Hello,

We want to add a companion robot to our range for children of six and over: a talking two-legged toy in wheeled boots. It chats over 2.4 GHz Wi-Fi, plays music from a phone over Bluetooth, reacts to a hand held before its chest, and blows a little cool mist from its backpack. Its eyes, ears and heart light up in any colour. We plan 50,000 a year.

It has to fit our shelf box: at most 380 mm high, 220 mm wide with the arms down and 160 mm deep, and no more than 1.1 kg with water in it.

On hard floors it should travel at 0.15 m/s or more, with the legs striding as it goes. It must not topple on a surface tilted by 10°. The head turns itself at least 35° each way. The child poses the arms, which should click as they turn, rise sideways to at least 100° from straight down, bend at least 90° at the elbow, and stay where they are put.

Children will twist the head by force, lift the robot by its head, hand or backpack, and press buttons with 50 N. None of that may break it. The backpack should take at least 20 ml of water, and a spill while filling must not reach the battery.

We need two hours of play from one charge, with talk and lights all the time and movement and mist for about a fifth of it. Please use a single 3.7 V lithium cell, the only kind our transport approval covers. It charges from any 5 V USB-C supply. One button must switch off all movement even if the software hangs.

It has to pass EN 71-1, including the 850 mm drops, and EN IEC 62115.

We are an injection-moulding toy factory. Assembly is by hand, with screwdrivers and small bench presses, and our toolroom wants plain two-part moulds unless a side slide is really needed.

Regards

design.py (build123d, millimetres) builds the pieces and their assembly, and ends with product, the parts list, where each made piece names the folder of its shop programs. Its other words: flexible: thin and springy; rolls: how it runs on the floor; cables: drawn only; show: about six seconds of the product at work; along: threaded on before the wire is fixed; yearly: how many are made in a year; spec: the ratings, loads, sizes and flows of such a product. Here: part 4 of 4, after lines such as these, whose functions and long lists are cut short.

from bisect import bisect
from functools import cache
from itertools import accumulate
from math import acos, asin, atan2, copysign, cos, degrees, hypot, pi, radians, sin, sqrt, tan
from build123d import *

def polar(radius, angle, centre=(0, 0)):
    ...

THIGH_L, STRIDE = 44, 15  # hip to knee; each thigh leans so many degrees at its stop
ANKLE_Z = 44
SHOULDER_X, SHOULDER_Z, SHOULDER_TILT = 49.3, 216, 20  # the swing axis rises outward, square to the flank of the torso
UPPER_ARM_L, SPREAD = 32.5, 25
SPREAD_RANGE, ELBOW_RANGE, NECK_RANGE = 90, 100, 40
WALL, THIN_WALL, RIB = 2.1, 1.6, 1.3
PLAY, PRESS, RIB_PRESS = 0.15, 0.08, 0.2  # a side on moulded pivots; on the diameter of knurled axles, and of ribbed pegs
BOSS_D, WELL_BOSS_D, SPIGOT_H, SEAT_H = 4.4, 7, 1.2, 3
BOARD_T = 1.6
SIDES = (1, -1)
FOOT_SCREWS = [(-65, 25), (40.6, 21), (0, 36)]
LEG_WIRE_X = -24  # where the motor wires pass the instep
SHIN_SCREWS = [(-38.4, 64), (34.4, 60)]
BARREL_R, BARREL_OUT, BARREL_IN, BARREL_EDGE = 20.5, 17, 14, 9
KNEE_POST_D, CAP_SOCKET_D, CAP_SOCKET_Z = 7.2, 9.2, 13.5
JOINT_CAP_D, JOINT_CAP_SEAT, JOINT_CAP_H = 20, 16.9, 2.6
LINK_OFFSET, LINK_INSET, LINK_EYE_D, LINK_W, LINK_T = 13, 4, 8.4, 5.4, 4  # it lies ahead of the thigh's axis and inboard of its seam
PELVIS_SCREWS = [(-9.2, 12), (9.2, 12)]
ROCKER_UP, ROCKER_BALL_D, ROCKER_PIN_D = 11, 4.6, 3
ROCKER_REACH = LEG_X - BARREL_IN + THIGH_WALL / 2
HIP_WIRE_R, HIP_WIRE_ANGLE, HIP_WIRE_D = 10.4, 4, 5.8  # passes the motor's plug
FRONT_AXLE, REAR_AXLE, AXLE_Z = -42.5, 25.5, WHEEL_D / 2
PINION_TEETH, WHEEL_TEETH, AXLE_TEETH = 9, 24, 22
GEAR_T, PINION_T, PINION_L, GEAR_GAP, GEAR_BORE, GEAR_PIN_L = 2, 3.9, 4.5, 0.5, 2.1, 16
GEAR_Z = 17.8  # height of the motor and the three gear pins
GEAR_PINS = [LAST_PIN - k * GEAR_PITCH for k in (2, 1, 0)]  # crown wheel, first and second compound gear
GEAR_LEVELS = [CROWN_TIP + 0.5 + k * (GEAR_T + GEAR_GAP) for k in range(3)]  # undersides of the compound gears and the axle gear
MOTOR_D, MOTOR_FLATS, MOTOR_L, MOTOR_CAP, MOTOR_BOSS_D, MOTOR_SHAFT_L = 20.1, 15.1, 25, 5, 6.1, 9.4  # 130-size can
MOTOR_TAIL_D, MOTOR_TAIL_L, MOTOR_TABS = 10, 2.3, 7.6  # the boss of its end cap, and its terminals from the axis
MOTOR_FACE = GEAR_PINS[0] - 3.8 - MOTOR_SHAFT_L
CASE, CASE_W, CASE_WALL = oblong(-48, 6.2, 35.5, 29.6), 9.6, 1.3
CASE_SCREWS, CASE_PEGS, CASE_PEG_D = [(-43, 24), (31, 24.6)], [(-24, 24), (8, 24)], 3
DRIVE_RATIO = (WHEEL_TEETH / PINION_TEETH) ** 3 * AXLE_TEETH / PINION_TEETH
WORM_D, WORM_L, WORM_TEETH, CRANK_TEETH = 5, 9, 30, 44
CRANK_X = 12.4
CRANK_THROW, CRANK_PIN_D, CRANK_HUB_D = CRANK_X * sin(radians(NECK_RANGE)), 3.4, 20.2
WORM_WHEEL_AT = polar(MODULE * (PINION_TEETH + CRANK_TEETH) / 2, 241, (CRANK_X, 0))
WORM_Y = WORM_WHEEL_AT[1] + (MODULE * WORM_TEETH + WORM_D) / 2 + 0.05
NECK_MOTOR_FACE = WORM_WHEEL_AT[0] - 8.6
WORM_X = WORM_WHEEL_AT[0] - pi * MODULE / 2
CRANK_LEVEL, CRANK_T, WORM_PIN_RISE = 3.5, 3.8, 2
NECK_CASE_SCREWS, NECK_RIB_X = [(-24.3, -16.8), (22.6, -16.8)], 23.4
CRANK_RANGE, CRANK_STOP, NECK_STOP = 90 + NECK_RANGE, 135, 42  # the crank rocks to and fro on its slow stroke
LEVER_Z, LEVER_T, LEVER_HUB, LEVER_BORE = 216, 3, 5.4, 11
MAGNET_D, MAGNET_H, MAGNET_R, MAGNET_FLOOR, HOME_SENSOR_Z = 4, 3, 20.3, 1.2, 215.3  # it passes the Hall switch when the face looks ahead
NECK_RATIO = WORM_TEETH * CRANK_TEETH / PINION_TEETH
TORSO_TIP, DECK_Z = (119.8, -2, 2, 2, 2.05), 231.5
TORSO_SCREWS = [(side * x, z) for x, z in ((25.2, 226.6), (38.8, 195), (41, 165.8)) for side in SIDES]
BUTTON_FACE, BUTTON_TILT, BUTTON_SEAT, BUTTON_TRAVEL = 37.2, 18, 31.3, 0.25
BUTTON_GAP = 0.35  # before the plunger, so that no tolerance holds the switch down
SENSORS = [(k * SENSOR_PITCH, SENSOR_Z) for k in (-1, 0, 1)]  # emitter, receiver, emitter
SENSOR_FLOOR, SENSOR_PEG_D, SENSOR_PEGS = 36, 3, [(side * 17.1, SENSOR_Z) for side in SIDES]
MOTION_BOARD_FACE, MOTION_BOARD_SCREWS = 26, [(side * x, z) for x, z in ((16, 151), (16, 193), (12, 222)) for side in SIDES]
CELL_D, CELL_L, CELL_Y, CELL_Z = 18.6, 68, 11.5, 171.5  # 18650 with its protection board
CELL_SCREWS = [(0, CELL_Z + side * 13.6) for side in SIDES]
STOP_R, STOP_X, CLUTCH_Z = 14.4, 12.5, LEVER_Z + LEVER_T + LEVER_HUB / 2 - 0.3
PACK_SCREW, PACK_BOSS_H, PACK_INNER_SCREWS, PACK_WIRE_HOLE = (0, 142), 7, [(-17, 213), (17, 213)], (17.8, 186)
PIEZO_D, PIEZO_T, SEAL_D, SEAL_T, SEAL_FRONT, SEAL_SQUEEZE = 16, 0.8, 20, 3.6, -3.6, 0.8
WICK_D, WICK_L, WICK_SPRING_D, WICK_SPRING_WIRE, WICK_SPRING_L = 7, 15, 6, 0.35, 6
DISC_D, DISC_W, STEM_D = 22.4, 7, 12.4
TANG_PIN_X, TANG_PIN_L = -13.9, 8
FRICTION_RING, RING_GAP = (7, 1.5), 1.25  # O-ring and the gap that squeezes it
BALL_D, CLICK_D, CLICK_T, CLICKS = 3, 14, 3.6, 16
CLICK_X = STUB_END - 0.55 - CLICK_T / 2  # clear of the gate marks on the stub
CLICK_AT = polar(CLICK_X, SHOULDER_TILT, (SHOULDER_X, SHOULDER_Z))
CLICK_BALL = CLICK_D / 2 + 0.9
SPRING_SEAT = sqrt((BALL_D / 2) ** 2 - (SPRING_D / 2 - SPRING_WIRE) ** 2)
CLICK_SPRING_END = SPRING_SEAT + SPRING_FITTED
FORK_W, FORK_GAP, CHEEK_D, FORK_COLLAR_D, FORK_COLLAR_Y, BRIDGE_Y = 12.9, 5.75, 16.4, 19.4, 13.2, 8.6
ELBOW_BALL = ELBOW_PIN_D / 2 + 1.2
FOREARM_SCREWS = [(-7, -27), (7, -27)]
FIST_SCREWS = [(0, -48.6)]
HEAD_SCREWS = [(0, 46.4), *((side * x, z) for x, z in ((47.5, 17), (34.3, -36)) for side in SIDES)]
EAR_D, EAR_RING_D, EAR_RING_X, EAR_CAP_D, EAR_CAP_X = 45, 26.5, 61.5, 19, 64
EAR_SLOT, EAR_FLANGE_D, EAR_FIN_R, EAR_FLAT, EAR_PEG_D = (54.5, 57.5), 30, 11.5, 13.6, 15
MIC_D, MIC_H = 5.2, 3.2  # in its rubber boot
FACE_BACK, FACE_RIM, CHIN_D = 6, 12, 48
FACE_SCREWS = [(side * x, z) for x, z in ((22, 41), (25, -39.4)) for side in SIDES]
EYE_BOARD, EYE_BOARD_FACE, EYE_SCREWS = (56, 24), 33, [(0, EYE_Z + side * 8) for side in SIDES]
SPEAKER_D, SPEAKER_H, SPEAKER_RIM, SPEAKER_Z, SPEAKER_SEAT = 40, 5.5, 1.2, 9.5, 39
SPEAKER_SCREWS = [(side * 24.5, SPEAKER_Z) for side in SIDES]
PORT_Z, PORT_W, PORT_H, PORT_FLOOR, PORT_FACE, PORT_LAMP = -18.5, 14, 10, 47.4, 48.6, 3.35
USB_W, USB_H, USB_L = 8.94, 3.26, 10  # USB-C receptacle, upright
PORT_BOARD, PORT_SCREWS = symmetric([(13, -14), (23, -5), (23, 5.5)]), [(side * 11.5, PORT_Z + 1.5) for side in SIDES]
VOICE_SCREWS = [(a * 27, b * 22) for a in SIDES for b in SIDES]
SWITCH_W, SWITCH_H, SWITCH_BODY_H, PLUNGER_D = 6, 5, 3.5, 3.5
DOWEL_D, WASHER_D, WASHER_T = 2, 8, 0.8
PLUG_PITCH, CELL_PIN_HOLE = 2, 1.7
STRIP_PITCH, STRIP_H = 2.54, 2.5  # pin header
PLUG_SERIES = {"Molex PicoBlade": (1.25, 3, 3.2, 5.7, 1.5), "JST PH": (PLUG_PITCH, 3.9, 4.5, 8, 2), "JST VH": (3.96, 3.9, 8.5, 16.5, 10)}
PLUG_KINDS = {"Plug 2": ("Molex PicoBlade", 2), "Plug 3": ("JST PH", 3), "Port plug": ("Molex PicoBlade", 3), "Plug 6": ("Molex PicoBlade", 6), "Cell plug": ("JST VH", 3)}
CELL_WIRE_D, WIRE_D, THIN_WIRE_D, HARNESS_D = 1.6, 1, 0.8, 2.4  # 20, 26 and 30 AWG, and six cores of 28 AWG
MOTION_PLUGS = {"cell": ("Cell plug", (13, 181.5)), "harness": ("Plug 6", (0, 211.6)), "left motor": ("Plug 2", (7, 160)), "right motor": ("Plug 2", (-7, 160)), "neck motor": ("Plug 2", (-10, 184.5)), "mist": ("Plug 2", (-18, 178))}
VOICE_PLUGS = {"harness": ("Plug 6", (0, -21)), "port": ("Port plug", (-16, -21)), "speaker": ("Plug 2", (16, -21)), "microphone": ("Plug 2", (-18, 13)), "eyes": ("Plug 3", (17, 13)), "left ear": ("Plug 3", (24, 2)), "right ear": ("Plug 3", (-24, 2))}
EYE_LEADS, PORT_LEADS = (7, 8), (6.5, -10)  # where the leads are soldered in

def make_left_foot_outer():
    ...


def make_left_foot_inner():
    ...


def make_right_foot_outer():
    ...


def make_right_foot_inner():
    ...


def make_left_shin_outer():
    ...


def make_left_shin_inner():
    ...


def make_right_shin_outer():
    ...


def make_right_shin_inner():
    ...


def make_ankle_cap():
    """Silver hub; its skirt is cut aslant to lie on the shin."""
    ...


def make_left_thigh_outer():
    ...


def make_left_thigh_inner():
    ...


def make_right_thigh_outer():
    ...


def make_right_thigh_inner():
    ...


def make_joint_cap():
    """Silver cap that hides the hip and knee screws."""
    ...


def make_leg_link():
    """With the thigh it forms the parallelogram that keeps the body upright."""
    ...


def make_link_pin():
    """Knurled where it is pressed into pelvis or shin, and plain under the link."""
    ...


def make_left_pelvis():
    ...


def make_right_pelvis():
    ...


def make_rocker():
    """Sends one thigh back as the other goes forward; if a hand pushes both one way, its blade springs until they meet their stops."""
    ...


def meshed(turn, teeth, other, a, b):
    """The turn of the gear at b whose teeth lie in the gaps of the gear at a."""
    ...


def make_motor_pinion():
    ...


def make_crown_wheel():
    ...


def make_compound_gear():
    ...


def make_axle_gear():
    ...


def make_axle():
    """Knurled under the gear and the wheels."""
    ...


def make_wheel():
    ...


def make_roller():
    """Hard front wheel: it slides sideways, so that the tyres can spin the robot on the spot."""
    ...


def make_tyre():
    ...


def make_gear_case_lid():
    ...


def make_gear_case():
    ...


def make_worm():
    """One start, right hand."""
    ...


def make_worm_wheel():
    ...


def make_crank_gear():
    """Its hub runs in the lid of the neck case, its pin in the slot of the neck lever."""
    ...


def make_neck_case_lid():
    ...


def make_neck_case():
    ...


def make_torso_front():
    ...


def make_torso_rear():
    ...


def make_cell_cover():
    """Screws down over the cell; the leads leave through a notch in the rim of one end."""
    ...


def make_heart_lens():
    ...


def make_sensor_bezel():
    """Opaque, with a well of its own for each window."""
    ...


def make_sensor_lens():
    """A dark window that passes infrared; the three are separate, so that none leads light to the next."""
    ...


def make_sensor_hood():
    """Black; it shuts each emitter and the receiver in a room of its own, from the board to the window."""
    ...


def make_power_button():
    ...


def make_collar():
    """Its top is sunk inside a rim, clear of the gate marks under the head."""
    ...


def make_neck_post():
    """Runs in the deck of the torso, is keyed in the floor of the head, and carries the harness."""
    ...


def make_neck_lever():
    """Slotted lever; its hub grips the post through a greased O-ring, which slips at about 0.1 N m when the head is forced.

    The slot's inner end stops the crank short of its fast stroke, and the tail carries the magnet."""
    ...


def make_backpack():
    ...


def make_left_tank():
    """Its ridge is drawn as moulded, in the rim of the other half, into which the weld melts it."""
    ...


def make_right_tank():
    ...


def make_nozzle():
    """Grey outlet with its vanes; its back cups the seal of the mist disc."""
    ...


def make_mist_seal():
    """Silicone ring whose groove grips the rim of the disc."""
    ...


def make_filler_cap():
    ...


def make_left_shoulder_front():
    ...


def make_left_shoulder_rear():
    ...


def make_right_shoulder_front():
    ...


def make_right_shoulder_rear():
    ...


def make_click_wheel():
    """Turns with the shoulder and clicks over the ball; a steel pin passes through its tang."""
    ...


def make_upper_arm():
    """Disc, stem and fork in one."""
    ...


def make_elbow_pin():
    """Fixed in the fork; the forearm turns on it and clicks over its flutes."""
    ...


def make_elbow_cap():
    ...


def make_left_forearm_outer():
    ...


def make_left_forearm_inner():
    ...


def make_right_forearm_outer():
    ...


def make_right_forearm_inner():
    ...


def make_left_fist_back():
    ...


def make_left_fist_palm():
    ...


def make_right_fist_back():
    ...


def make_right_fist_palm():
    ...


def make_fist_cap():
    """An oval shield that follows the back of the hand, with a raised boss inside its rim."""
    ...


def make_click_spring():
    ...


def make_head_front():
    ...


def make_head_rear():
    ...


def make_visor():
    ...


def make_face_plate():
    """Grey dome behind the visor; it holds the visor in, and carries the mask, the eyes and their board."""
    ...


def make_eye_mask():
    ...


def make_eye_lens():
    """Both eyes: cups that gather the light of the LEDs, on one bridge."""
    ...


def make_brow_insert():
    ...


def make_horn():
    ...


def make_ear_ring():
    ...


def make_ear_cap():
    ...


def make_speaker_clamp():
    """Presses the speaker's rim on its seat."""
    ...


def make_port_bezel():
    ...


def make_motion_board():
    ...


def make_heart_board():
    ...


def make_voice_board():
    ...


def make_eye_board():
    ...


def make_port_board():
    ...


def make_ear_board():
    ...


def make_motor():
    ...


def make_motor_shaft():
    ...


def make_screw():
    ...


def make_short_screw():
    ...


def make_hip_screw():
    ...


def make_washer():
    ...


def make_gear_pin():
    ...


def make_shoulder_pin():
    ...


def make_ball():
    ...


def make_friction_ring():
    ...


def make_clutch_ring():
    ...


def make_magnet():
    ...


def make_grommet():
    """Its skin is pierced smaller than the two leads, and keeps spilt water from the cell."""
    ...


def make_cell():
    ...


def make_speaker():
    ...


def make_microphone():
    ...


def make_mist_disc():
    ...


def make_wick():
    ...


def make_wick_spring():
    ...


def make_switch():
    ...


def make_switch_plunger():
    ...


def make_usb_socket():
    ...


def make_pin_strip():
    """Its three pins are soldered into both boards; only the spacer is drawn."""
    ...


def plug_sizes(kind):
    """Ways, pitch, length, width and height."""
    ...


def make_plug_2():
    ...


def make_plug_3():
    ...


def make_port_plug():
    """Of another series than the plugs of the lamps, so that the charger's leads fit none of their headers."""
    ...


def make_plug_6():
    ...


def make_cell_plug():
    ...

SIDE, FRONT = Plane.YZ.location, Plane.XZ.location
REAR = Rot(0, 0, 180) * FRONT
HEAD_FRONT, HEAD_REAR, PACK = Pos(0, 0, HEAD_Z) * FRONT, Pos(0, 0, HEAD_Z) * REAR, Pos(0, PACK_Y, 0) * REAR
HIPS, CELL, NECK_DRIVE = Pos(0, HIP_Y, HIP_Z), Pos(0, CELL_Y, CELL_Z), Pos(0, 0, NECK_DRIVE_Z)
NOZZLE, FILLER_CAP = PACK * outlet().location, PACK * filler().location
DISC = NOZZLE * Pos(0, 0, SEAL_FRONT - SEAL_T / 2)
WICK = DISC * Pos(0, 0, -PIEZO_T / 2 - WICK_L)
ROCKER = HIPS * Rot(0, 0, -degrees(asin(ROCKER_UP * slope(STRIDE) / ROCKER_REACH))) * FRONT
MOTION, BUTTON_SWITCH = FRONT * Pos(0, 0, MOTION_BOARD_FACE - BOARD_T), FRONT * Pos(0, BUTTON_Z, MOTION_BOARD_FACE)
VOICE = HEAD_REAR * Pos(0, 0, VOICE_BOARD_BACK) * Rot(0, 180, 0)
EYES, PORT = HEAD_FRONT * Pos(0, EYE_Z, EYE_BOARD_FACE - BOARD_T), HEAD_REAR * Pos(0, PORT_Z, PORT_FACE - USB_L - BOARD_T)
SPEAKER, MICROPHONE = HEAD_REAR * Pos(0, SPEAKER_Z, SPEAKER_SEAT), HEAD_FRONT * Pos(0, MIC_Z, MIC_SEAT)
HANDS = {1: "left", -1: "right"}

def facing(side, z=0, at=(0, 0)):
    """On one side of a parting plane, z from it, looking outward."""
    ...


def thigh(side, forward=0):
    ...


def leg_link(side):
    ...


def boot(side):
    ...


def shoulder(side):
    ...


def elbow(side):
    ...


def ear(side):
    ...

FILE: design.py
def foot_gears(side):
    """Crown wheel, two compound gears and axle gear, each turned into mesh with the one before."""
    centres, turns = [(x, GEAR_Z) for x in GEAR_PINS] + [(REAR_AXLE, AXLE_Z)], [0]
    for a, b, teeth in zip(centres, centres[1:], (WHEEL_TEETH, WHEEL_TEETH, AXLE_TEETH)):
        turns.append(meshed(turns[-1], PINION_TEETH, teeth, a, b))
    return [boot(side) * Pos(*at, z) * Rot(0, 0, turn) for at, z, turn in zip(centres, [0, *GEAR_LEVELS], turns)]


WORM_WHEEL_TURN = meshed(0, CRANK_TEETH, PINION_TEETH, (CRANK_X, 0), WORM_WHEEL_AT)
MOTORS = [boot(side) * Pos(MOTOR_FACE, GEAR_Z) * SIDE for side in SIDES] + [NECK_DRIVE * Pos(NECK_MOTOR_FACE, WORM_Y) * SIDE]
AXLES = [boot(side) * Pos(x, AXLE_Z) for side in SIDES for x in (REAR_AXLE, FRONT_AXLE)]
WHEELS, ROLLERS = ([axle * facing(side, CASE_W + 2 * PLAY) for axle in AXLES[k::2] for side in SIDES] for k in (0, 1))
GEAR_PIN_PLACES = [boot(side) * Pos(x, GEAR_Z) for side in SIDES for x in GEAR_PINS] + [NECK_DRIVE * Pos(*WORM_WHEEL_AT, WORM_PIN_RISE), NECK_DRIVE * Pos(CRANK_X, 0)]
CLICK_BALLS = [FRONT * Pos(side * CLICK_AT[0], CLICK_AT[1], CLICK_BALL) for side in SIDES] + [elbow(side) * Pos(0, -ELBOW_BALL) * FRONT for side in SIDES]
LINK_PINS = [leg_link(side) * facing(way * side, LINK_T / 2 + PLAY, (0, y)) for side in SIDES for way, y in ((1, 0), (-1, -THIGH_L))]  # in the pelvis, in the shin
JOINT_CAPS = [thigh(side) * place for side in SIDES for place in (facing(side, BARREL_OUT), *(facing(way * side, JOINT_CAP_SEAT, (0, -THIGH_L)) for way in SIDES))]


def screws(frame, places, side=1, seat=SEAT_H):
    return [frame * facing(side, seat, at) for at in places]

SCREWS = {
    **{f"{HANDS[side]} {name}": places for side in SIDES for name, places in {
        "drive": screws(boot(side), CASE_SCREWS),
        "foot": screws(boot(side), FOOT_SCREWS, -side),
        "shin": screws(boot(side), SHIN_SCREWS, -side),
        "knee": screws(thigh(side), [(0, -THIGH_L)], side),
        "fist": screws(elbow(side), FIST_SCREWS, -side),
        "forearm": screws(elbow(side), FOREARM_SCREWS, -side),
        "shoulder": screws(shoulder(side), [(0, 0)], -side)}.items()},
    "pelvis": screws(HIPS * SIDE, PELVIS_SCREWS),
    "neck drive": screws(NECK_DRIVE, NECK_CASE_SCREWS, -1),
    "cell": screws(Pos(0, CELL_Y, 0) * FRONT, CELL_SCREWS, 1, THIN_WALL),
    "pack inside": screws(PACK, PACK_INNER_SCREWS, -1, WALL),
    "pack": screws(PACK, [PACK_SCREW], 1, PACK_BOSS_H - SPIGOT_H + SEAT_H),
    "torso": screws(REAR, TORSO_SCREWS),
    "face": screws(HEAD_FRONT, FACE_SCREWS, -1, -FACE_RIM),
    "eye board": screws(HEAD_FRONT, EYE_SCREWS, -1, BOARD_T - EYE_BOARD_FACE),
    "voice board": screws(VOICE, VOICE_SCREWS, 1, BOARD_T),
    "head": screws(HEAD_REAR, HEAD_SCREWS),
}
SHORT_SCREWS = {
    **{f"{HANDS[side]} elbow": screws(elbow(side), [(0, 0)], -side, THIN_WALL - FORK_GAP) for side in SIDES},
    "motion board": screws(MOTION, MOTION_BOARD_SCREWS, -1, 0),
    "speaker": screws(HEAD_REAR, SPEAKER_SCREWS, -1, THIN_WALL + SPEAKER_RIM - SPEAKER_SEAT),
    "port board": screws(HEAD_REAR, PORT_SCREWS, -1, BOARD_T + USB_L - PORT_FACE),
}
PLUGS = {
    **{f"motion {name}": (kind, MOTION * facing(-1, 0, at)) for name, (kind, at) in MOTION_PLUGS.items()},
    **{f"voice {name}": (kind, VOICE * facing(1, BOARD_T, at)) for name, (kind, at) in VOICE_PLUGS.items()},
}


def copies(piece, places):
    return [place * piece for place in places]


def plug_places(kind):
    return [place for name, place in PLUGS.values() if name == kind]


if __name__ == "__main__":
    assembly = Compound(children=[
        FRONT * make_torso_front(),  # Torso front-1
        REAR * make_torso_rear(),  # Torso rear-1
        FRONT * make_heart_lens(),  # Heart lens-1
        FRONT * make_sensor_bezel(),  # Sensor bezel-1
        *copies(make_sensor_lens(), [FRONT * Pos(*at, SENSOR_FLOOR) for at in SENSORS]),  # Sensor lens
        FRONT * make_sensor_hood(),  # Sensor hood-1
        FRONT * make_power_button(),  # Power button-1
        MOTION * make_motion_board(),  # Motion board-1
        MOTION * Pos(0, 0, BOARD_T) * make_pin_strip(),  # Pin strip-1
        MOTION * Pos(0, 0, BOARD_T + STRIP_H) * make_heart_board(),  # Heart board-1
        BUTTON_SWITCH * make_switch(),  # Switch-1
        BUTTON_SWITCH * make_switch_plunger(),  # Switch plunger-1
        CELL * SIDE * make_cell(),  # Cell-1
        CELL * FRONT * make_cell_cover(),  # Cell cover-1
        Pos(0, 0, DECK_Z) * make_collar(),  # Collar-1
        PACK * Pos(*PACK_WIRE_HOLE) * make_grommet(),  # Grommet-1
        PACK * make_backpack(),  # Backpack-1
        SIDE * make_left_tank(),  # Left tank-1
        SIDE * make_right_tank(),  # Right tank-1
        NOZZLE * make_nozzle(),  # Nozzle-1
        DISC * make_mist_seal(),  # Mist seal-1
        DISC * make_mist_disc(),  # Mist disc-1
        WICK * make_wick(),  # Wick-1
        WICK * Pos(0, 0, -WICK_SPRING_L) * make_wick_spring(),  # Wick spring-1
        FILLER_CAP * make_filler_cap(),  # Filler cap-1
        NECK_DRIVE * make_neck_case(),  # Neck case-1
        NECK_DRIVE * make_neck_case_lid(),  # Neck case lid-1
        NECK_DRIVE * Pos(WORM_X, WORM_Y) * SIDE * Rot(0, 0, (WORM_WHEEL_TURN - 90) * WORM_TEETH) * make_worm(),  # Worm-1
        NECK_DRIVE * Pos(*WORM_WHEEL_AT) * Rot(0, 0, WORM_WHEEL_TURN) * make_worm_wheel(),  # Worm wheel-1
        NECK_DRIVE * Pos(CRANK_X, 0) * make_crank_gear(),  # Crank gear-1
        Pos(0, 0, LEVER_Z) * make_neck_lever(),  # Neck lever-1
        Pos(0, -MAGNET_R, LEVER_Z + MAGNET_FLOOR) * make_magnet(),  # Magnet-1
        FRONT * make_neck_post(),  # Neck post-1
        Pos(0, 0, CLUTCH_Z) * make_clutch_ring(),  # Clutch ring-1
        HEAD_FRONT * make_head_front(),  # Head front-1
        HEAD_REAR * make_head_rear(),  # Head rear-1
        HEAD_FRONT * make_visor(),  # Visor-1
        HEAD_FRONT * make_face_plate(),  # Face plate-1
        HEAD_FRONT * make_eye_mask(),  # Eye mask-1
        HEAD_FRONT * make_eye_lens(),  # Eye lens-1
        EYES * make_eye_board(),  # Eye board-1
        HEAD_FRONT * make_brow_insert(),  # Brow insert-1
        MICROPHONE * make_microphone(),  # Microphone-1
        *copies(make_horn(), (HEAD_FRONT, HEAD_REAR)),  # Horn
        *copies(make_ear_ring(), map(ear, SIDES)),  # Ear ring
        *copies(make_ear_board(), [ear(side) * Pos(0, 0, EAR_SLOT[0]) for side in SIDES]),  # Ear board
        *copies(make_ear_cap(), [ear(side) * Pos(0, 0, EAR_RING_X) for side in SIDES]),  # Ear cap
        SPEAKER * make_speaker(),  # Speaker-1
        SPEAKER * Pos(0, 0, -SPEAKER_RIM - THIN_WALL) * make_speaker_clamp(),  # Speaker clamp-1
        VOICE * make_voice_board(),  # Voice board-1
        PORT * make_port_board(),  # Port board-1
        PORT * Pos(0, 0, BOARD_T) * make_usb_socket(),  # USB socket-1
        HEAD_REAR * make_port_bezel(),  # Port bezel-1
        shoulder(1) * make_left_shoulder_front(),  # Left shoulder front-1
        shoulder(1) * make_left_shoulder_rear(),  # Left shoulder rear-1
        shoulder(-1) * make_right_shoulder_front(),  # Right shoulder front-1
        shoulder(-1) * make_right_shoulder_rear(),  # Right shoulder rear-1
        *copies(make_click_wheel(), [shoulder(side) * Pos(CLICK_X + CLICK_T / 2, 0) * SIDE for side in SIDES]),  # Click wheel
        *copies(make_shoulder_pin(), [shoulder(side) * Pos(TANG_PIN_X, 0, -TANG_PIN_L / 2) for side in SIDES]),  # Shoulder pin
        *copies(make_friction_ring(), [shoulder(side) * facing(way, DISC_W + 2 * PLAY - RING_GAP / 2) for side in SIDES for way in (side, -side)]),  # Friction ring
        *copies(make_upper_arm(), [shoulder(side) * Rot(0, 0, SPREAD - SHOULDER_TILT) for side in SIDES]),  # Upper arm
        *copies(make_elbow_pin(), [elbow(side) * facing(-side) * Rot(0, 0, 90) for side in SIDES]),  # Elbow pin
        *copies(make_elbow_cap(), [elbow(side) * facing(side) * Rot(0, 0, 90) for side in SIDES]),  # Elbow cap
        *copies(make_ball(), CLICK_BALLS),  # Ball
        *copies(make_click_spring(), [place * Pos(0, 0, SPRING_SEAT) for place in CLICK_BALLS]),  # Click spring
        elbow(1) * make_left_forearm_outer(),  # Left forearm outer-1
        elbow(1) * make_left_forearm_inner(),  # Left forearm inner-1
        elbow(-1) * make_right_forearm_outer(),  # Right forearm outer-1
        elbow(-1) * make_right_forearm_inner(),  # Right forearm inner-1
        elbow(1) * make_left_fist_back(),  # Left fist back-1
        elbow(1) * make_left_fist_palm(),  # Left fist palm-1
        elbow(-1) * make_right_fist_back(),  # Right fist back-1
        elbow(-1) * make_right_fist_palm(),  # Right fist palm-1
        *copies(make_fist_cap(), [elbow(side) * facing(side) for side in SIDES]),  # Fist cap
        HIPS * SIDE * make_left_pelvis(),  # Left pelvis-1
        HIPS * SIDE * make_right_pelvis(),  # Right pelvis-1
        ROCKER * make_rocker(),  # Rocker-1
        thigh(1) * make_left_thigh_outer(),  # Left thigh outer-1
        thigh(1) * make_left_thigh_inner(),  # Left thigh inner-1
        thigh(-1) * make_right_thigh_outer(),  # Right thigh outer-1
        thigh(-1) * make_right_thigh_inner(),  # Right thigh inner-1
        *copies(make_leg_link(), map(leg_link, SIDES)),  # Leg link
        *copies(make_link_pin(), LINK_PINS),  # Link pin
        *copies(make_joint_cap(), JOINT_CAPS),  # Joint cap
        *copies(make_washer(), [thigh(side) * facing(side, CAP_SOCKET_Z + PLAY) for side in SIDES]),  # Washer
        *copies(make_hip_screw(), [thigh(side) * facing(side, CAP_SOCKET_Z + PLAY + WASHER_T) for side in SIDES]),  # Hip screw
        boot(1) * make_left_shin_outer(),  # Left shin outer-1
        boot(1) * make_left_shin_inner(),  # Left shin inner-1
        boot(-1) * make_right_shin_outer(),  # Right shin outer-1
        boot(-1) * make_right_shin_inner(),  # Right shin inner-1
        *copies(make_ankle_cap(), [boot(side) * facing(way * side, 0, (0, ANKLE_Z)) for side in SIDES for way in SIDES]),  # Ankle cap
        boot(1) * make_left_foot_outer(),  # Left foot outer-1
        boot(1) * make_left_foot_inner(),  # Left foot inner-1
        boot(-1) * make_right_foot_outer(),  # Right foot outer-1
        boot(-1) * make_right_foot_inner(),  # Right foot inner-1
        *copies(make_gear_case(), map(boot, SIDES)),  # Gear case
        *copies(make_gear_case_lid(), map(boot, SIDES)),  # Gear case lid
        *copies(make_motor(), MOTORS),  # Motor
        *copies(make_motor_shaft(), MOTORS),  # Motor shaft
        *copies(make_motor_pinion(), [motor * Pos(0, 0, MOTOR_SHAFT_L - PINION_L) * Rot(0, 0, -90) for motor in MOTORS[:2]]),  # Motor pinion
        *copies(make_crown_wheel(), [foot_gears(side)[0] for side in SIDES]),  # Crown wheel
        *copies(make_compound_gear(), [place for side in SIDES for place in foot_gears(side)[1:3]]),  # Compound gear
        *copies(make_axle_gear(), [foot_gears(side)[3] for side in SIDES]),  # Axle gear
        *copies(make_gear_pin(), [place * Pos(0, 0, -GEAR_PIN_L / 2) for place in GEAR_PIN_PLACES]),  # Gear pin
        *copies(make_axle(), AXLES),  # Axle
        *copies(make_wheel(), WHEELS),  # Wheel
        *copies(make_tyre(), WHEELS),  # Tyre
        *copies(make_roller(), ROLLERS),  # Roller
        *copies(make_plug_2(), plug_places("Plug 2")),  # Plug 2
        *copies(make_plug_3(), plug_places("Plug 3")),  # Plug 3
        *copies(make_port_plug(), plug_places("Port plug")),  # Port plug
        *copies(make_plug_6(), plug_places("Plug 6")),  # Plug 6
        *copies(make_cell_plug(), plug_places("Cell plug")),  # Cell plug
        *copies(make_screw(), sum(SCREWS.values(), [])),  # Screw
        *copies(make_short_screw(), sum(SHORT_SCREWS.values(), [])),  # Short screw
    ])


def point(place, *local):
    return [round(v, 3) for v in (place * Pos(*local)).position]


def way(place, *local):
    """A direction in the frame of a place; along its z if none is given."""
    return [round(v, 5) for v in (place * Pos(*local or (0, 0, 1))).position - place.position]


def fixings(*names):
    """The copies in these sets of screws."""
    owners = {piece: [key for key, places in sets.items() for _ in places] for piece, sets in (("Screw", SCREWS), ("Short screw", SHORT_SCREWS))}
    return [f"{piece}-{k + 1}" for piece, keys in owners.items() for k, key in enumerate(keys) if key in names]


def plugs_on(board_name):
    names = {key: f"{kind}-{[k for k, (other, _) in PLUGS.items() if other == kind].index(key) + 1}" for key, (kind, _) in PLUGS.items()}
    return [name for key, name in names.items() if key.startswith(board_name)]


def own(piece, side, count=1):
    """The copies of a piece that belong to one side."""
    return [f"{piece}-{count * (side < 0) + k + 1}" for k in range(count)]


def handed(side, *pieces):
    return [f"{HANDS[side].title()} {piece}-1" for piece in pieces]


def hinge(name, on, moves, place, axis=None, **more):
    return {"name": name, "type": "hinge", "on": on, "moves": moves, "at": point(place, 0, 0, 0), "axis": axis or way(place), **more}


def put(names, start=None, travel=30):
    return {"put": [names] if isinstance(names, str) else names, **({"from": list(start), "travel": travel} if start else {})}


def group(name, *steps):
    return {"group": name, "steps": list(steps)}


def made(material, finish, *names):
    return {name: {"folder": name.lower().replace(" ", "_"), "material": material, "finish": finish} for name in names}


def pairs(*names):
    return [f"{hand.title()} {name}" for name in names for hand in HANDS.values()]


UP, DOWN, AHEAD, BEHIND, LEFT, RIGHT = (0, 0, 1), (0, 0, -1), (0, -1, 0), (0, 1, 0), (1, 0, 0), (-1, 0, 0)
MOTOR_NAME, SWITCH_NAME = "small brushed DC motor 130 with knurled shaft and suppression capacitor, 3.7 V, 11000 rpm", "tactile switch 6 x 6 x 5, surface mount, 1.6 N"
MOTOR_RATED, MOTOR_STALL, MOTOR_RPM = 0.0009, 0.0037, 8300  # N m, and speed under load
DRIVE_EFFICIENCY, WORM_EFFICIENCY = 0.65, 0.3


def click(name, on, ball, wheel):
    """A ball on its spring that drops into the flutes of a wheel."""
    place = CLICK_BALLS[ball]
    return {
        "bodies": {name: [f"Ball-{ball + 1}"]},
        "joints": [{"name": name, "type": "slide", "on": on, "moves": name, "at": point(place, 0, 0, 0), "axis": way(place), "range": [0, 0.6]}],
        "followers": [{"joint": name, "between": [f"Ball-{ball + 1}", wheel], "toward": -1}],
        "springs": [{"copy": f"Click spring-{ball + 1}", "from": [name, point(place, 0, 0, SPRING_SEAT)], "to": [on, point(place, 0, 0, CLICK_SPRING_END)]}],
    }


def foot_drive(side):
    hand, k = HANDS[side], side < 0
    (case,), (lid,), (motor,), (shaft,), (pinion,), (crown,), (last,) = (own(piece, side) for piece in ("Gear case", "Gear case lid", "Motor", "Motor shaft", "Motor pinion", "Crown wheel", "Axle gear"))
    (first, second), axles, wheels, tyres, rollers = (own(piece, side, 2) for piece in ("Compound gear", "Axle", "Wheel", "Tyre", "Roller"))
    shafts = [f"{hand} {name}" for name in ("rotor", "crown wheel", "first gear", "second gear", "rear wheels", "front wheels")]
    meshes = [(pinion, crown, -WHEEL_TEETH), (crown, first, -WHEEL_TEETH), (first, second, -WHEEL_TEETH), (second, last, -AXLE_TEETH)]
    gain = DRIVE_RATIO * DRIVE_EFFICIENCY
    return {
        "bodies": dict(zip(shafts, ([shaft, pinion], [crown], [first], [second], [axles[0], last, *wheels, *tyres], [axles[1], *rollers]))),
        "joints": [hinge(name, f"{hand} boot", name, place) for name, place in zip(shafts, (MOTORS[k], *foot_gears(side), AXLES[2 * k + 1]))],
        "couples": [{"follows": a, "drive": b, "ratio": teeth / PINION_TEETH, "between": [small, large]} for a, b, (small, large, teeth) in zip(shafts, shafts[1:], meshes)],
        "drives": [{"joint": shafts[4], "by": [motor, shaft], "rated": round(MOTOR_RATED * gain, 3), "peak": round(MOTOR_STALL * gain, 3), "speed": round(6 * MOTOR_RPM / DRIVE_RATIO)}],
        "joins": [[a, b, "press"] for a, b in ((pinion, shaft), (last, axles[0]), *zip(tyres, wheels), *((wheel, axles[n // 2]) for n, wheel in enumerate(wheels + rollers)))],
        "order": [
            group(f"{hand} motor", put([motor, shaft]), put(pinion, BEHIND, 10)),
            group(f"{hand} axle", put(axles[0]), put(last, LEFT)),
            *(group(f"{hand} wheel {n + 1}", put(wheel), put(tyre, (LEFT, RIGHT)[n % 2], 10)) for n, (wheel, tyre) in enumerate(zip(wheels, tyres))),
            group(f"{hand} drive", put(case), put(own("Gear pin", side, 3), LEFT), *(put(name, LEFT) for name in (crown, f"@{hand} motor", first, second, f"@{hand} axle", axles[1], lid, fixings(f"{hand} drive"))),
                  *(put(name, (LEFT, RIGHT)[n % 2], 12) for n, name in enumerate((f"@{hand} wheel 1", f"@{hand} wheel 2", *rollers)))),
        ],
    }


def leg(side):
    hand, swing = HANDS[side], sorted((0, 2 * side * STRIDE))
    thighs, shins, feet = (handed(side, f"{part} outer", f"{part} inner") for part in ("thigh", "shin", "foot"))
    (link,), caps, hubs, knee = own("Leg link", side), own("Joint cap", side, 3), own("Ankle cap", side, 2), Pos(0, -THIGH_L)
    pins = own("Link pin", side, 2)
    drive = [*own("Gear case", side), *own("Gear case lid", side), *own("Motor", side), *own("Gear pin", side, 3), *fixings(f"{hand} drive")]
    return {
        "bodies": {f"{hand} boot": [*shins, *feet, *hubs, pins[1], *drive, *fixings(f"{hand} foot"), *fixings(f"{hand} shin")], f"{hand} thigh": [*thighs, *caps, *fixings(f"{hand} knee")], f"{hand} link": [link]},
        "joints": [  # "load": nothing holds the legs; the wheel drives push the boots, and these swing them from stop to stop
            hinge(f"{hand} hip", *("torso", f"{hand} thigh")[::side], thigh(side), (-side, 0, 0), range=swing, holds_by="load"),
            hinge(f"{hand} knee", *(f"{hand} thigh", f"{hand} boot")[::side], thigh(side) * knee, (side, 0, 0), range=swing, holds_by="load"),
            hinge(f"{hand} link", "torso", f"{hand} link", leg_link(side), RIGHT, range=swing, holds_by="load"),
        ],
        "stops": [{"joint": f"{hand} hip", "at": end, "between": [thighs[1], *handed(side, "pelvis")]} for end in swing],
        "loops": [{"between": [f"{hand} link", f"{hand} boot"], "at": point(leg_link(side) * knee, 0, 0, 0), "axis": LEFT},
                  {"between": [f"{hand} thigh", "rocker"], "type": "slot", "at": point(ROCKER, side * ROCKER_REACH, ROCKER_UP, 0), "axis": LEFT, "along": way(thigh(side), 0, ROCKER_REACH, -side * ROCKER_UP)}],
        "joins": [[a, b, "press"] for a, b in (*zip(caps, (thighs[0], *thighs)), *zip(hubs, shins), *zip(pins, (*handed(side, "pelvis"), shins[0])))],
    }


def boot_steps(side):
    hand, inward, hubs = HANDS[side], (-side, 0, 0), own("Ankle cap", side, 2)
    shins, feet = (handed(side, f"{part} outer", f"{part} inner") for part in ("shin", "foot"))
    return [
        group(f"{hand} foot", put(feet[0]), *(put(names, inward, 65) for names in (f"@{hand} drive", feet[1], fixings(f"{hand} foot")))),
        group(f"{hand} boot", put(shins[0]), *(put(names, inward, 80) for names in (f"@{hand} foot", own("Leg link", side), own("Link pin", side, 2)[1], shins[1], fixings(f"{hand} shin"), hubs[1])), put(hubs[0], (side, 0, 0), 10)),
    ]


def leg_on_pelvis(side):
    hand, outward, caps = HANDS[side], (side, 0, 0), own("Joint cap", side, 3)
    parts = handed(side, "thigh inner"), f"@{hand} boot", own("Link pin", side, 2)[0], handed(side, "thigh outer"), fixings(f"{hand} knee"), own("Washer", side), own("Hip screw", side), caps[:2]
    return [*(put(names, outward, 50) for names in parts), put(caps[2], (-side, 0, 0), 6)]


def arm(side):
    hand, k, inward, outward = HANDS[side], side < 0, way(elbow(side), 0, 0, -side), way(elbow(side), 0, 0, side)
    shoulders, forearms, fists = handed(side, "shoulder front", "shoulder rear"), handed(side, "forearm outer", "forearm inner"), handed(side, "fist back", "fist palm")
    (wheel,), (upper,), (pin,), (cap,), (knuckle,), rings = *(own(piece, side) for piece in ("Click wheel", "Upper arm", "Elbow pin", "Elbow cap", "Fist cap")), own("Friction ring", side, 2)
    ball, spring = f"Ball-{k + 3}", f"Click spring-{k + 3}"
    return {
        "bodies": {f"{hand} shoulder": [*shoulders, wheel, *own("Shoulder pin", side), *rings, *fixings(f"{hand} shoulder")], f"{hand} upper arm": [upper, pin, cap, *fixings(f"{hand} elbow")],
                   f"{hand} forearm": [*forearms, *fists, knuckle, spring, *fixings(f"{hand} forearm"), *fixings(f"{hand} fist")]},
        "joints": [
            hinge(f"{hand} swing", "torso", f"{hand} shoulder", shoulder(side), way(shoulder(side), -side, 0, 0), holds_by=[f"Ball-{k + 1}", wheel], after={f"{hand} spread": 5 + 2 * SHOULDER_TILT}),  # spread so far, the arm passes the ear
            hinge(f"{hand} spread", f"{hand} shoulder", f"{hand} upper arm", shoulder(side), range=[0, SPREAD_RANGE], holds_by=[rings[0], upper]),
            hinge(f"{hand} elbow", f"{hand} upper arm", f"{hand} forearm", elbow(side), way(elbow(side), 0, 0, -1), range=[0, ELBOW_RANGE], holds_by=[ball, pin]),
        ],
        "stops": [*({"joint": f"{hand} spread", "at": end, "between": [upper, shoulders[0]]} for end in (0, SPREAD_RANGE)), *({"joint": f"{hand} elbow", "at": end, "between": [forearms[0], upper]} for end in (0, ELBOW_RANGE))],
        "joins": [[knuckle, fists[0], "press"]],
        "order": [
            group(f"{hand} fist", put(fists[0]), put(fists[1], inward), put(fixings(f"{hand} fist"), inward), put(knuckle, outward, 10)),
            group(f"{hand} elbow", put(forearms[0]), *(put(names, inward, 45) for names in (f"@{hand} fist", spring, ball, forearms[1], fixings(f"{hand} forearm"))),
                  put(upper, way(elbow(side), 0, 1, 0)), put(pin, inward), put(cap, outward, 10), put(fixings(f"{hand} elbow"), inward)),
            group(f"{hand} arm", put(shoulders[0]), *(put(names, BEHIND, 40) for names in (rings[0], f"@{hand} elbow", rings[1], wheel, own("Shoulder pin", side), shoulders[1], fixings(f"{hand} shoulder")))),
        ],
    }

def neck():
    gain = NECK_RATIO * WORM_EFFICIENCY
    head = ["Head front", "Head rear", "Visor", "Face plate", "Eye mask", "Eye lens", "Eye board", "Brow insert", "Microphone", "Speaker", "Speaker clamp", "Voice board", "Port board", "USB socket", "Port bezel", "Neck post", "Neck lever", "Magnet", "Clutch ring"]
    ears = [name for piece in ("Horn", "Ear ring", "Ear board", "Ear cap") for side in SIDES for name in own(piece, side)]
    fixed = fixings("face", "eye board", "voice board", "speaker", "port board", "head")
    return {
        # The lever counts as part of the head, though it slips on the clutch ring when a hand forces the head
        "bodies": {"head": [*(f"{piece}-1" for piece in head), *ears, *fixed, *plugs_on("voice")], "neck crank": ["Crank gear-1"], "worm wheel": ["Worm wheel-1"], "neck rotor": ["Motor shaft-3", "Worm-1"]},
        "joints": [hinge("neck", "torso", "head", Pos(0, 0, DECK_Z), range=[-NECK_RANGE, NECK_RANGE]), hinge("neck crank", "torso", "neck crank", NECK_DRIVE * Pos(CRANK_X, 0), range=[-CRANK_RANGE, CRANK_RANGE]),
                   hinge("worm wheel", "torso", "worm wheel", NECK_DRIVE * Pos(*WORM_WHEEL_AT)), hinge("neck rotor", "torso", "neck rotor", MOTORS[2])],
        "loops": [{"between": ["head", "neck crank"], "type": "slot", "at": [CRANK_X + CRANK_THROW, 0, LEVER_Z + LEVER_T / 2], "axis": UP, "along": LEFT}],
        # The worm drives the wheel and the wheel the crank; they stand the other way round because the drive is rated at the crank
        "couples": [{"follows": "worm wheel", "drive": "neck crank", "ratio": -CRANK_TEETH / PINION_TEETH, "between": ["Worm wheel-1", "Crank gear-1"]},
                    {"follows": "neck rotor", "drive": "worm wheel", "ratio": WORM_TEETH, "between": ["Worm-1", "Worm wheel-1"]}],
        # At full voltage. The controller runs it at 60 % and reverses it at each end: 60 degrees a second on average, 80 at most, and 0.25 N m at least at the head.
        # That slips the clutch, so a head that a hand has twisted meets its stop in the next sweep and is set right to 2 degrees.
        "drives": [{"joint": "neck crank", "by": ["Motor-3", "Motor shaft-3"], "rated": round(MOTOR_RATED * gain, 3), "peak": round(MOTOR_STALL * gain, 3), "speed": round(6 * MOTOR_RPM / NECK_RATIO)}],
        "joins": [[a, b, "press"] for a, b in (("Worm-1", "Motor shaft-3"), ("Clutch ring-1", "Neck post-1"), ("Neck lever-1", "Clutch ring-1"), ("Magnet-1", "Neck lever-1"),
                                               ("Brow insert-1", "Head front-1"), ("Microphone-1", "Brow insert-1"), ("Ear cap-1", "Ear ring-1"), ("Ear cap-2", "Ear ring-2"))]
        + [["Port bezel-1", "Head rear-1", "press"], ["USB socket-1", "Port board-1", "solder"], *([name, "Voice board-1", "solder"] for name in plugs_on("voice"))],
        "order": [
            group("neck motor", put(["Motor-3", "Motor shaft-3"]), put("Worm-1", LEFT, 10)),
            group("neck post", put("Neck post-1"), put("Clutch ring-1", DOWN, 6)),
            group("neck lever", put("Neck lever-1"), put("Magnet-1", UP, 6)),
            group("neck drive", put("Neck case-1"), *(put(names, UP) for names in (["Gear pin-7", "Gear pin-8"], "Worm wheel-1")), put("@neck motor", UP), put("Crank gear-1", UP), put("Neck case lid-1", UP),
                  put(fixings("neck drive"), DOWN), put("@neck lever", UP), put("@neck post", UP)),
            group("face", put("Face plate-1"), put("Eye lens-1", BEHIND, 40), put("Eye board-1", BEHIND), put(fixings("eye board"), BEHIND), put("Eye mask-1", AHEAD)),
            group("head front", put("Head front-1"), *(put(names, BEHIND, 55) for names in ("Brow insert-1", "Microphone-1", "Visor-1", "@face", fixings("face")))),
            group("port", put("Port board-1"), put("USB socket-1", BEHIND, 5)),
            group("voice board", put("Voice board-1"), put(plugs_on("voice"), AHEAD, 5)),
            group("head rear", put("Head rear-1"), put("Port bezel-1", BEHIND, 8),
                  *(put(names, AHEAD, 55) for names in ("Speaker-1", "Speaker clamp-1", fixings("speaker"), "@port", fixings("port board"), "@voice board", fixings("voice board")))),
        ],
    }


def torso():
    trunk = ["Torso front", "Torso rear", "Heart lens", "Sensor bezel", "Sensor hood", "Motion board", "Pin strip", "Heart board", "Switch", "Cell", "Cell cover", "Collar", "Neck case", "Neck case lid", *pairs("pelvis"),
             "Grommet", "Backpack", *pairs("tank"), "Nozzle", "Mist seal", "Mist disc", "Wick", "Wick spring"]
    others = ["Motor-3", "Gear pin-7", "Gear pin-8", *(name for piece in ("Washer", "Hip screw", "Click spring") for side in SIDES for name in own(piece, side)), *plugs_on("motion"),
              *own("Sensor lens", 1, len(SENSORS)), *(own("Link pin", side, 2)[0] for side in SIDES)]
    return {
        "bodies": {"torso": [*(f"{piece}-1" for piece in trunk), *others, *fixings("pelvis", "neck drive", "cell", "pack inside", "pack", "torso", "motion board")],
                   "rocker": ["Rocker-1"], "button": ["Power button-1"], "plunger": ["Switch plunger-1"], "filler cap": ["Filler cap-1"]},
        "joints": [hinge("rocker", "torso", "rocker", HIPS, holds_by="load"),
                   *({"name": name, "type": "slide", "on": "torso", "moves": name, "at": point(BUTTON_SWITCH, 0, 0, SWITCH_H), "axis": BEHIND, "range": [0, travel]}
                     for name, travel in (("button", BUTTON_GAP + BUTTON_TRAVEL), ("plunger", BUTTON_TRAVEL))),
                   {"name": "filler cap", "type": "slide", "on": "torso", "moves": "filler cap", "at": point(FILLER_CAP, 0, 0, 0), "axis": way(FILLER_CAP), "range": [0, 10], "loose": True}],
        "followers": [{"joint": "plunger", "between": ["Switch plunger-1", "Power button-1"], "toward": -1}],
        "joins": [["Left tank-1", "Right tank-1", "weld"], ["Sensor bezel-1", "Torso front-1", "press"], ["Pin strip-1", "Heart board-1", "solder"],
                  *([name, "Motion board-1", "solder"] for name in ("Switch-1", "Pin strip-1", *plugs_on("motion")))],
    }


def final_assembly():
    back, up = way(NOZZLE, 0, 0, -1), way(FILLER_CAP)
    return {"order": [
        *boot_steps(1), *boot_steps(-1),
        group("legs", put("Right pelvis-1"), put("Rocker-1", LEFT, 60), put("Left pelvis-1", LEFT, 35), put(fixings("pelvis"), LEFT), *leg_on_pelvis(1), *leg_on_pelvis(-1)),
        group("tank", put("Right tank-1"), put("Left tank-1", LEFT, 10), put("Wick spring-1", way(NOZZLE)), put("Wick-1", way(NOZZLE))),
        group("mist disc", put("Mist seal-1"), put("Mist disc-1", back, 5)),
        group("backpack", put("Backpack-1"), put("Nozzle-1", back, 45), put("@mist disc", back, 45), put("@tank", AHEAD, 45), put("Filler cap-1", up, 12)),
        group("back", put("Torso rear-1"), put("Grommet-1", BEHIND, 6), put("@backpack", BEHIND), put(fixings("pack inside"), AHEAD), put(fixings("pack"), BEHIND), *(put(names, AHEAD) for names in ("Cell-1", "Cell cover-1", fixings("cell")))),
        group("motion board", put("Motion board-1"), put(["Switch-1", "Switch plunger-1"], AHEAD, 5), put(plugs_on("motion"), BEHIND, 5), put("Pin strip-1", AHEAD, 5), put("Heart board-1", AHEAD, 5)),
        put("Torso front-1"), put("Sensor bezel-1", AHEAD, 10), put(own("Sensor lens", 1, len(SENSORS)), BEHIND, 50),
        *(put(names, BEHIND, 50) for names in (["Sensor hood-1", "Power button-1", "Heart lens-1"], "@motion board", fixings("motion board"), ["Click spring-1", "Click spring-2"], ["Ball-1", "Ball-2"], "@neck drive")),
        *(put(name, BEHIND, 70) for name in ("@legs", "@left arm", "@right arm", "@back", fixings("torso"))),
        put("Collar-1", UP, 20), put("@head front", AHEAD),
        *(group(f"{HANDS[side]} ear", put(own("Ear ring", side)), put(own("Ear board", side), (-side, 0, 0), 8)) for side in SIDES),
        *(put(names, BEHIND) for names in (["Horn-1", "Horn-2"], "@left ear", "@right ear")),
        put("@head rear", BEHIND, 40), put(fixings("head"), BEHIND, 55), put("Ear cap-1", LEFT, 6), put("Ear cap-2", RIGHT, 6),
    ]}


def cable(d, colour, stations):
    """stations: the body, the place and, at an end, the direction of the cable."""
    spots = [Vector(at) for _, at, *_ in stations]
    ways = [(b - a).normalized() for a, b in zip(spots, spots[1:])]
    flow = [(a + b).normalized() for a, b in zip(ways[:1] + ways, ways + ways[-1:])]
    return {"d": d, "finish": f"{colour} plastic", "through": [[body, [round(v, 2) for v in at], [round(v, 3) for v in (given[0] if given else along)]] for (body, at, *given), along in zip(stations, flow)]}


def leads(plug_name, body, ends, route, d=WIRE_D):
    """Wires from their terminals, side by side along a route, into the ways of a plug."""
    kind, place = PLUGS[plug_name]
    ways, pitch, *_, high = plug_sizes(kind)
    board_body, wires = "torso" if plug_name.startswith("motion") else "head", []
    for k, (end, colour) in enumerate(zip(ends, ("red", "black", "white"))):
        aside, pin = k - (ways - 1) / 2, (k - (ways - 1) / 2) * pitch
        middle = [(on, Vector(at) + Vector(0.6, 0.6, 0.6) * (aside * d)) for on, at in route]
        wires.append(cable(d, colour, [*((body, at) for at in end), *middle, (board_body, point(place, pin, 0, high), way(place, 0, 0, -1))]))
    return wires


def on(body, *spots, frame=Pos()):
    return [(body, point(frame, *at)) for at in spots]


def leg_leads(side):
    hand, tabs, inner, hole = HANDS[side], MOTOR_FACE - MOTOR_L - 2, -side * 5, polar(HIP_WIRE_R, HIP_WIRE_ANGLE)
    ends = [[point(boot(side), *at) for at in spots] for spots in ([(tabs, GEAR_Z + MOTOR_TABS + 0.2, 0)], [(tabs - 1, GEAR_Z - MOTOR_TABS, 0), (tabs - 3, GEAR_Z - 2, 1), (tabs - 1.6, GEAR_Z + 6, 2)])]
    return leads(f"motion {hand} motor", f"{hand} boot", ends, [
        *on(f"{hand} boot", (tabs + 1, CASE[2][1], 0), (-29, 38, 0), (LEG_WIRE_X, 47, 0), (LEG_WIRE_X, 53, 0), (-14, 68, inner / 2), (-3, 88, inner), (-5, 101, inner), (-12, 111, inner), frame=boot(side)),
        *on(f"{hand} thigh", (5, -16, inner), frame=thigh(side)),
        *on("torso", *((side * x, y, z) for x, y, z in ((32.5, 10.5, -2), (28, *hole), (22, *hole), (17, 9.2, -2.4), (13, 8.4, -6.6), (9, 2, -8.2), (6, -10, -7.6), (5, -17.6, -2), (5, -18.6, 9), (6, -15, 17), (7, -14, 22.6))), frame=HIPS),
    ])


def wiring():
    tabs, pads = NECK_MOTOR_FACE - MOTOR_L - 2, (-1, 0, 1)
    neck_ends = [[point(NECK_DRIVE, x, WORM_Y + side * MOTOR_TABS, z) for x, z in ((tabs, 0), (tabs - 2.4, -0.3), (tabs - 4.4, -4), (tabs - 3.8, -10))] for side in SIDES]
    (kind, motion), (_, voice) = PLUGS["motion harness"], PLUGS["voice harness"]
    high = plug_sizes(kind)[-1]
    harness = [("torso", point(motion, 0, 0, high), way(motion)), *on("torso", (0, -8, 211.4), (0, -0.8, 218)), *on("head", (0, 0, 244), (0, 0, 257.5)), ("head", point(voice, 0, 0, high), way(voice, 0, 0, -1))]
    return [
        cable(HARNESS_D, "grey", harness), *leg_leads(1), *leg_leads(-1),
        *leads("motion cell", "torso", [[point(CELL, CELL_L / 2, -1.5, 1.7 * k)] for k in pads], on("torso", (37.5, 9, 172.6), (39.4, 3, 174.5), (33, -3.4, 178.5), (20, -2.6, 182.5)), CELL_WIRE_D),
        *leads("motion neck motor", "torso", neck_ends, on("torso", (-26, -6, 185.6), (-13, -10, 185))),
        *leads("motion mist", "torso", [[point(DISC, x, 0.7 * side, z) for x, z in ((7, PIEZO_T / 2), (9.4, 1), (12.6, 0.8))] for side in SIDES],
               [*on("torso", (16.5, 172, 27), (17.4, 183, 14), (*PACK_WIRE_HOLE, 3), (*PACK_WIRE_HOLE, -8), frame=PACK), *on("torso", (-18, 3, 185.6), (-18, -8, 179))], THIN_WIRE_D),
        *leads("voice port", "head", [[point(PORT * Pos(*PORT_LEADS), k * PLUG_PITCH, 0, 0)] for k in pads], on("head", (-9, 28, 258), (-15, 16, 256.5), (-16, 5, 259), (-16, 3.5, 263))),
        *leads("voice speaker", "head", [[point(SPEAKER, 2 * side, -13, -4.1)] for side in SIDES], on("head", (6, 27, 277), (13, 24, 262), (16, 16, 256.5), (16, 5, 259), (16, 3.5, 263)), THIN_WIRE_D),
        *leads("voice microphone", "head", [[point(MICROPHONE, side, 0, -MIC_H)] for side in SIDES], on("head", (-1, -24, 321), (-15, -6, 303)), THIN_WIRE_D),
        *leads("voice eyes", "head", [[point(EYES * Pos(*EYE_LEADS), k * PLUG_PITCH, 0, 0)] for k in pads], on("head", (8, -22, 296), (15, -4, 299)), THIN_WIRE_D),
        *(wire for side in SIDES for wire in leads(f"voice {HANDS[side]} ear", "head", [[point(ear(side), 0, 2 * k, EAR_SLOT[0])] for k in pads], on("head", (side * 44, -1, 287), (side * 29, -1, 288)), THIN_WIRE_D)),
    ]


def gathered(*units):
    """The entries of the subassemblies, each kind in one list."""
    keys = dict.fromkeys(key for unit in units for key in unit)
    return {key: {k: v for unit in units for k, v in unit.get(key, {}).items()} if key == "bodies" else [entry for unit in units for entry in unit.get(key, [])] for key in keys}


product = {
    "name": "NG-F11 companion robot",
    "yearly": 50000,
    "pieces": {
        **made("ABS", "#e4eaee plastic", "Torso front", "Torso rear", "Power button", "Head front", "Head rear", "Brow insert", "Upper arm", "Elbow cap", *pairs("fist back", "fist palm", "shin outer", "shin inner")),
        **made("ABS", "#1c1c1c plastic", "Backpack", "Eye mask", "Port bezel", "Sensor hood", *pairs("shoulder front", "shoulder rear", "forearm outer", "forearm inner", "thigh outer", "thigh inner", "foot outer", "foot inner", "pelvis")),
        **made("ABS", "#8a8f96 plastic", "Face plate"),
        **made("ABS", "#b4b6bd plastic", "Nozzle"),
        **made("ABS", "#a9adb0 paint", "Collar", "Sensor bezel", "Ear cap", "Fist cap", "Joint cap", "Ankle cap"),
        **made("ABS", "#e9e4d4 plastic", "Cell cover", "Speaker clamp", *pairs("tank")),
        **made("PC", "clear", "Visor"),
        **made("PC", "#c8101c plastic", "Heart lens", "Eye lens", "Ear ring"),
        **made("PC", "#101014 plastic", "Sensor lens"),  # a dyed grade that passes infrared
        **made("acetal (POM)", "white plastic", "Crown wheel", "Compound gear", "Axle gear", "Worm wheel", "Crank gear", "Neck post", "Neck lever", "Click wheel", "Leg link", "Rocker"),
        **made("acetal (POM)", "#e4eaee plastic", "Elbow pin"),
        **made("acetal (POM)", "#1c1c1c plastic", "Wheel", "Roller"),
        **made("PA6", "#e9e4d4 plastic", "Motor pinion", "Worm", "Gear case", "Gear case lid", "Neck case", "Neck case lid"),
        **made("TPE", "#1c1c1c plastic", "Horn", "Tyre"),
        **made("silicone", "white plastic", "Filler cap", "Mist seal"),
        **made("cold-heading steel C10C", "nickel", "Axle", "Link pin"),
        **made("stainless steel 304", "stainless steel", "Click spring", "Wick spring"),
        **made("FR4", "green", "Motion board", "Heart board", "Voice board", "Eye board", "Ear board", "Port board"),
        "Motor": {"bought": MOTOR_NAME, "material": "steel", "finish": "zinc steel", "grams": 16.6},
        "Motor shaft": {"bought": MOTOR_NAME, "material": "steel", "finish": "steel", "grams": 0.27},
        "Switch": {"bought": SWITCH_NAME, "material": "pa6", "finish": "black plastic", "grams": 0.25},
        "Switch plunger": {"bought": SWITCH_NAME, "material": "pom", "finish": "grey plastic", "grams": 0.034},
        "Cell": {"bought": "lithium-ion cell 18650, 3.7 V, 2000 mAh, with protection board (6 A), thermistor (10k, B3950, 1%) and leads", "material": "steel", "finish": "blue plastic", "grams": 45},
        "Speaker": {"bought": "mylar speaker, 40 mm, 8 ohm, 1 W", "material": "steel", "finish": "black plastic", "grams": 11},
        "Microphone": {"bought": "electret microphone capsule 4 x 1.5 in a rubber boot, -42 dB", "material": "rubber", "finish": "black rubber", "grams": 0.2},
        "Mist disc": {"bought": "perforated piezo atomiser disc 16 mm, 110 kHz, 1.2 W", "material": "stainless steel", "finish": "stainless steel", "grams": 0.7},
        "Wick": {"bought": "cotton humidifier wick 7 x 15", "material": "felt", "finish": "white felt", "grams": 0.2},
        "USB socket": {"bought": "USB-C receptacle, upright, 5 V 3 A", "material": "stainless steel", "finish": "nickel", "grams": 0.8},
        **{kind: {"bought": f"{series} header with its plug, {ways}-way, {PLUG_SERIES[series][-1]} A", "material": "PA6", "finish": "white plastic", "grams": round(0.03 * ways * PLUG_SERIES[series][0] ** 2, 2)}
           for kind, (series, ways) in PLUG_KINDS.items()},
        "Pin strip": {"bought": "pin header, 3-way, 2.54 mm pitch, 3 A", "material": "PA6", "finish": "black plastic", "grams": 0.15},
        "Grommet": {"bought": "rubber grommet, blind, for a 6 mm hole, 6 x 4, 1.5 mm panel", "material": "rubber", "finish": "black rubber", "grams": 0.24, "flexible": True},
        "Magnet": {"bought": "MAGNET 4x3"},
        "Ball": {"bought": "BALL 3"},
        "Friction ring": {"bought": "ORING 7x1.5"},
        "Clutch ring": {"bought": "ORING 14x1.5"},
        "Shoulder pin": {"bought": "ISO2338 2x8"},
        "Gear pin": {"bought": "ISO2338 2x16"},
        "Washer": {"bought": "washer DIN 9021 M2.5, 2.7 x 8 x 0.8", "material": "steel", "finish": "zinc steel", "grams": 0.28},
        "Screw": {"bought": "TAPPING 2x8"},
        "Short screw": {"bought": "TAPPING 2x6"},
        "Hip screw": {"bought": "TAPPING 2.6x8"},
    },
    **gathered(leg(-1), torso(), leg(1), neck(), *map(foot_drive, SIDES), *map(arm, SIDES),
               *(click(f"{HANDS[side]} shoulder click", "torso", side < 0, *own("Click wheel", side)) for side in SIDES),
               *(click(f"{HANDS[side]} elbow click", f"{HANDS[side]} forearm", 2 + (side < 0), *own("Elbow pin", side)) for side in SIDES), final_assembly()),
    # Rails: VBUS, 5 V 0.4 A, from the USB-C socket to the charger on the port board, which feeds the cell with 0.38 A through the port leads and the harness.
    # VBAT, 3.7 V 2000 mAh, from the protected cell through its 10 A plug and a resettable fuse that holds 3.5 A to the power transistor.
    # The button turns that transistor on and off through a latch of two inverters, without the controller: a press cuts VSYS and with it all drives.
    # VSYS, 3.7 V, 2.5 A in use and 5 A for the moment in which all motors start, after that transistor: the three H-bridges (1.8 A each), the mist driver (0.35 A) and the step-up converter (1 A).
    # A motor takes 0.5 A, and 1.1 A stalled behind its own resettable fuse, which trips at 1 A; the controller reads the drop across those of the feet and stops a stalled wheel.
    # 4.4 V, 0.7 A, from the step-up converter: the controller, the sensors, the heart and, through the harness, the head with its amplifier, eyes and ears.
    # 3.3 V from two regulators on the voice board: 0.5 A for the radio module, and 2 mA for the microphone and its amplifier alone.
    # Each foot motor hangs on a twin lead through knee and hip; neck motor, mist disc, speaker, microphone, eyes and ears each have their own plug.
    # The infrared pair and the Hall switch, which finds the magnet in the neck lever when the head looks ahead, sit on the motion board; the heart board stands on it by three soldered pins. There are no brakes and no encoders.
    # The two hours are those of play at 0.67 A on average, which takes 1340 mAh: talk and lights take 0.3 A, and wheels, neck and mist run for a fifth of the time.
    # The leads are drawn without the spare length that lets the back and the rear of the head be laid aside
    "cables": wiring(),
    "rolls": {"along": AHEAD, "wheels": [[f"{HANDS[side]} {end} wheels", own(piece, side, 2)[0]] for side in SIDES for end, piece in (("rear", "Tyre"), ("front", "Roller"))]},
    "show": [
        {"light": True, "seconds": 0.5},
        {"move": {"roll": 60, "left hip": 2 * STRIDE, "neck crank": 120, "right swing": 45, "right elbow": 90}, "seconds": 1.5},
        {"move": {"roll": 120, "left hip": 0, "neck crank": -120, "left swing": 67.5, "left spread": 65, "left elbow": 67.5}, "seconds": 1.5},
        {"move": {"roll": 180, "left hip": 2 * STRIDE, "neck crank": 120, "right spread": 60, "left swing": 90, "left spread": 30, "left elbow": 22.5}, "seconds": 1.5},
        {"move": {"roll": 240, "left hip": 0, "neck crank": 0, "left swing": 0, "left spread": 0, "left elbow": 0, "right swing": 0, "right spread": 0, "right elbow": 0}, "seconds": 1.5},
    ],
    "spec": {"grams": 990, "size": [200, None, 345], "volts": 3.7, "run_hours": 2},
}
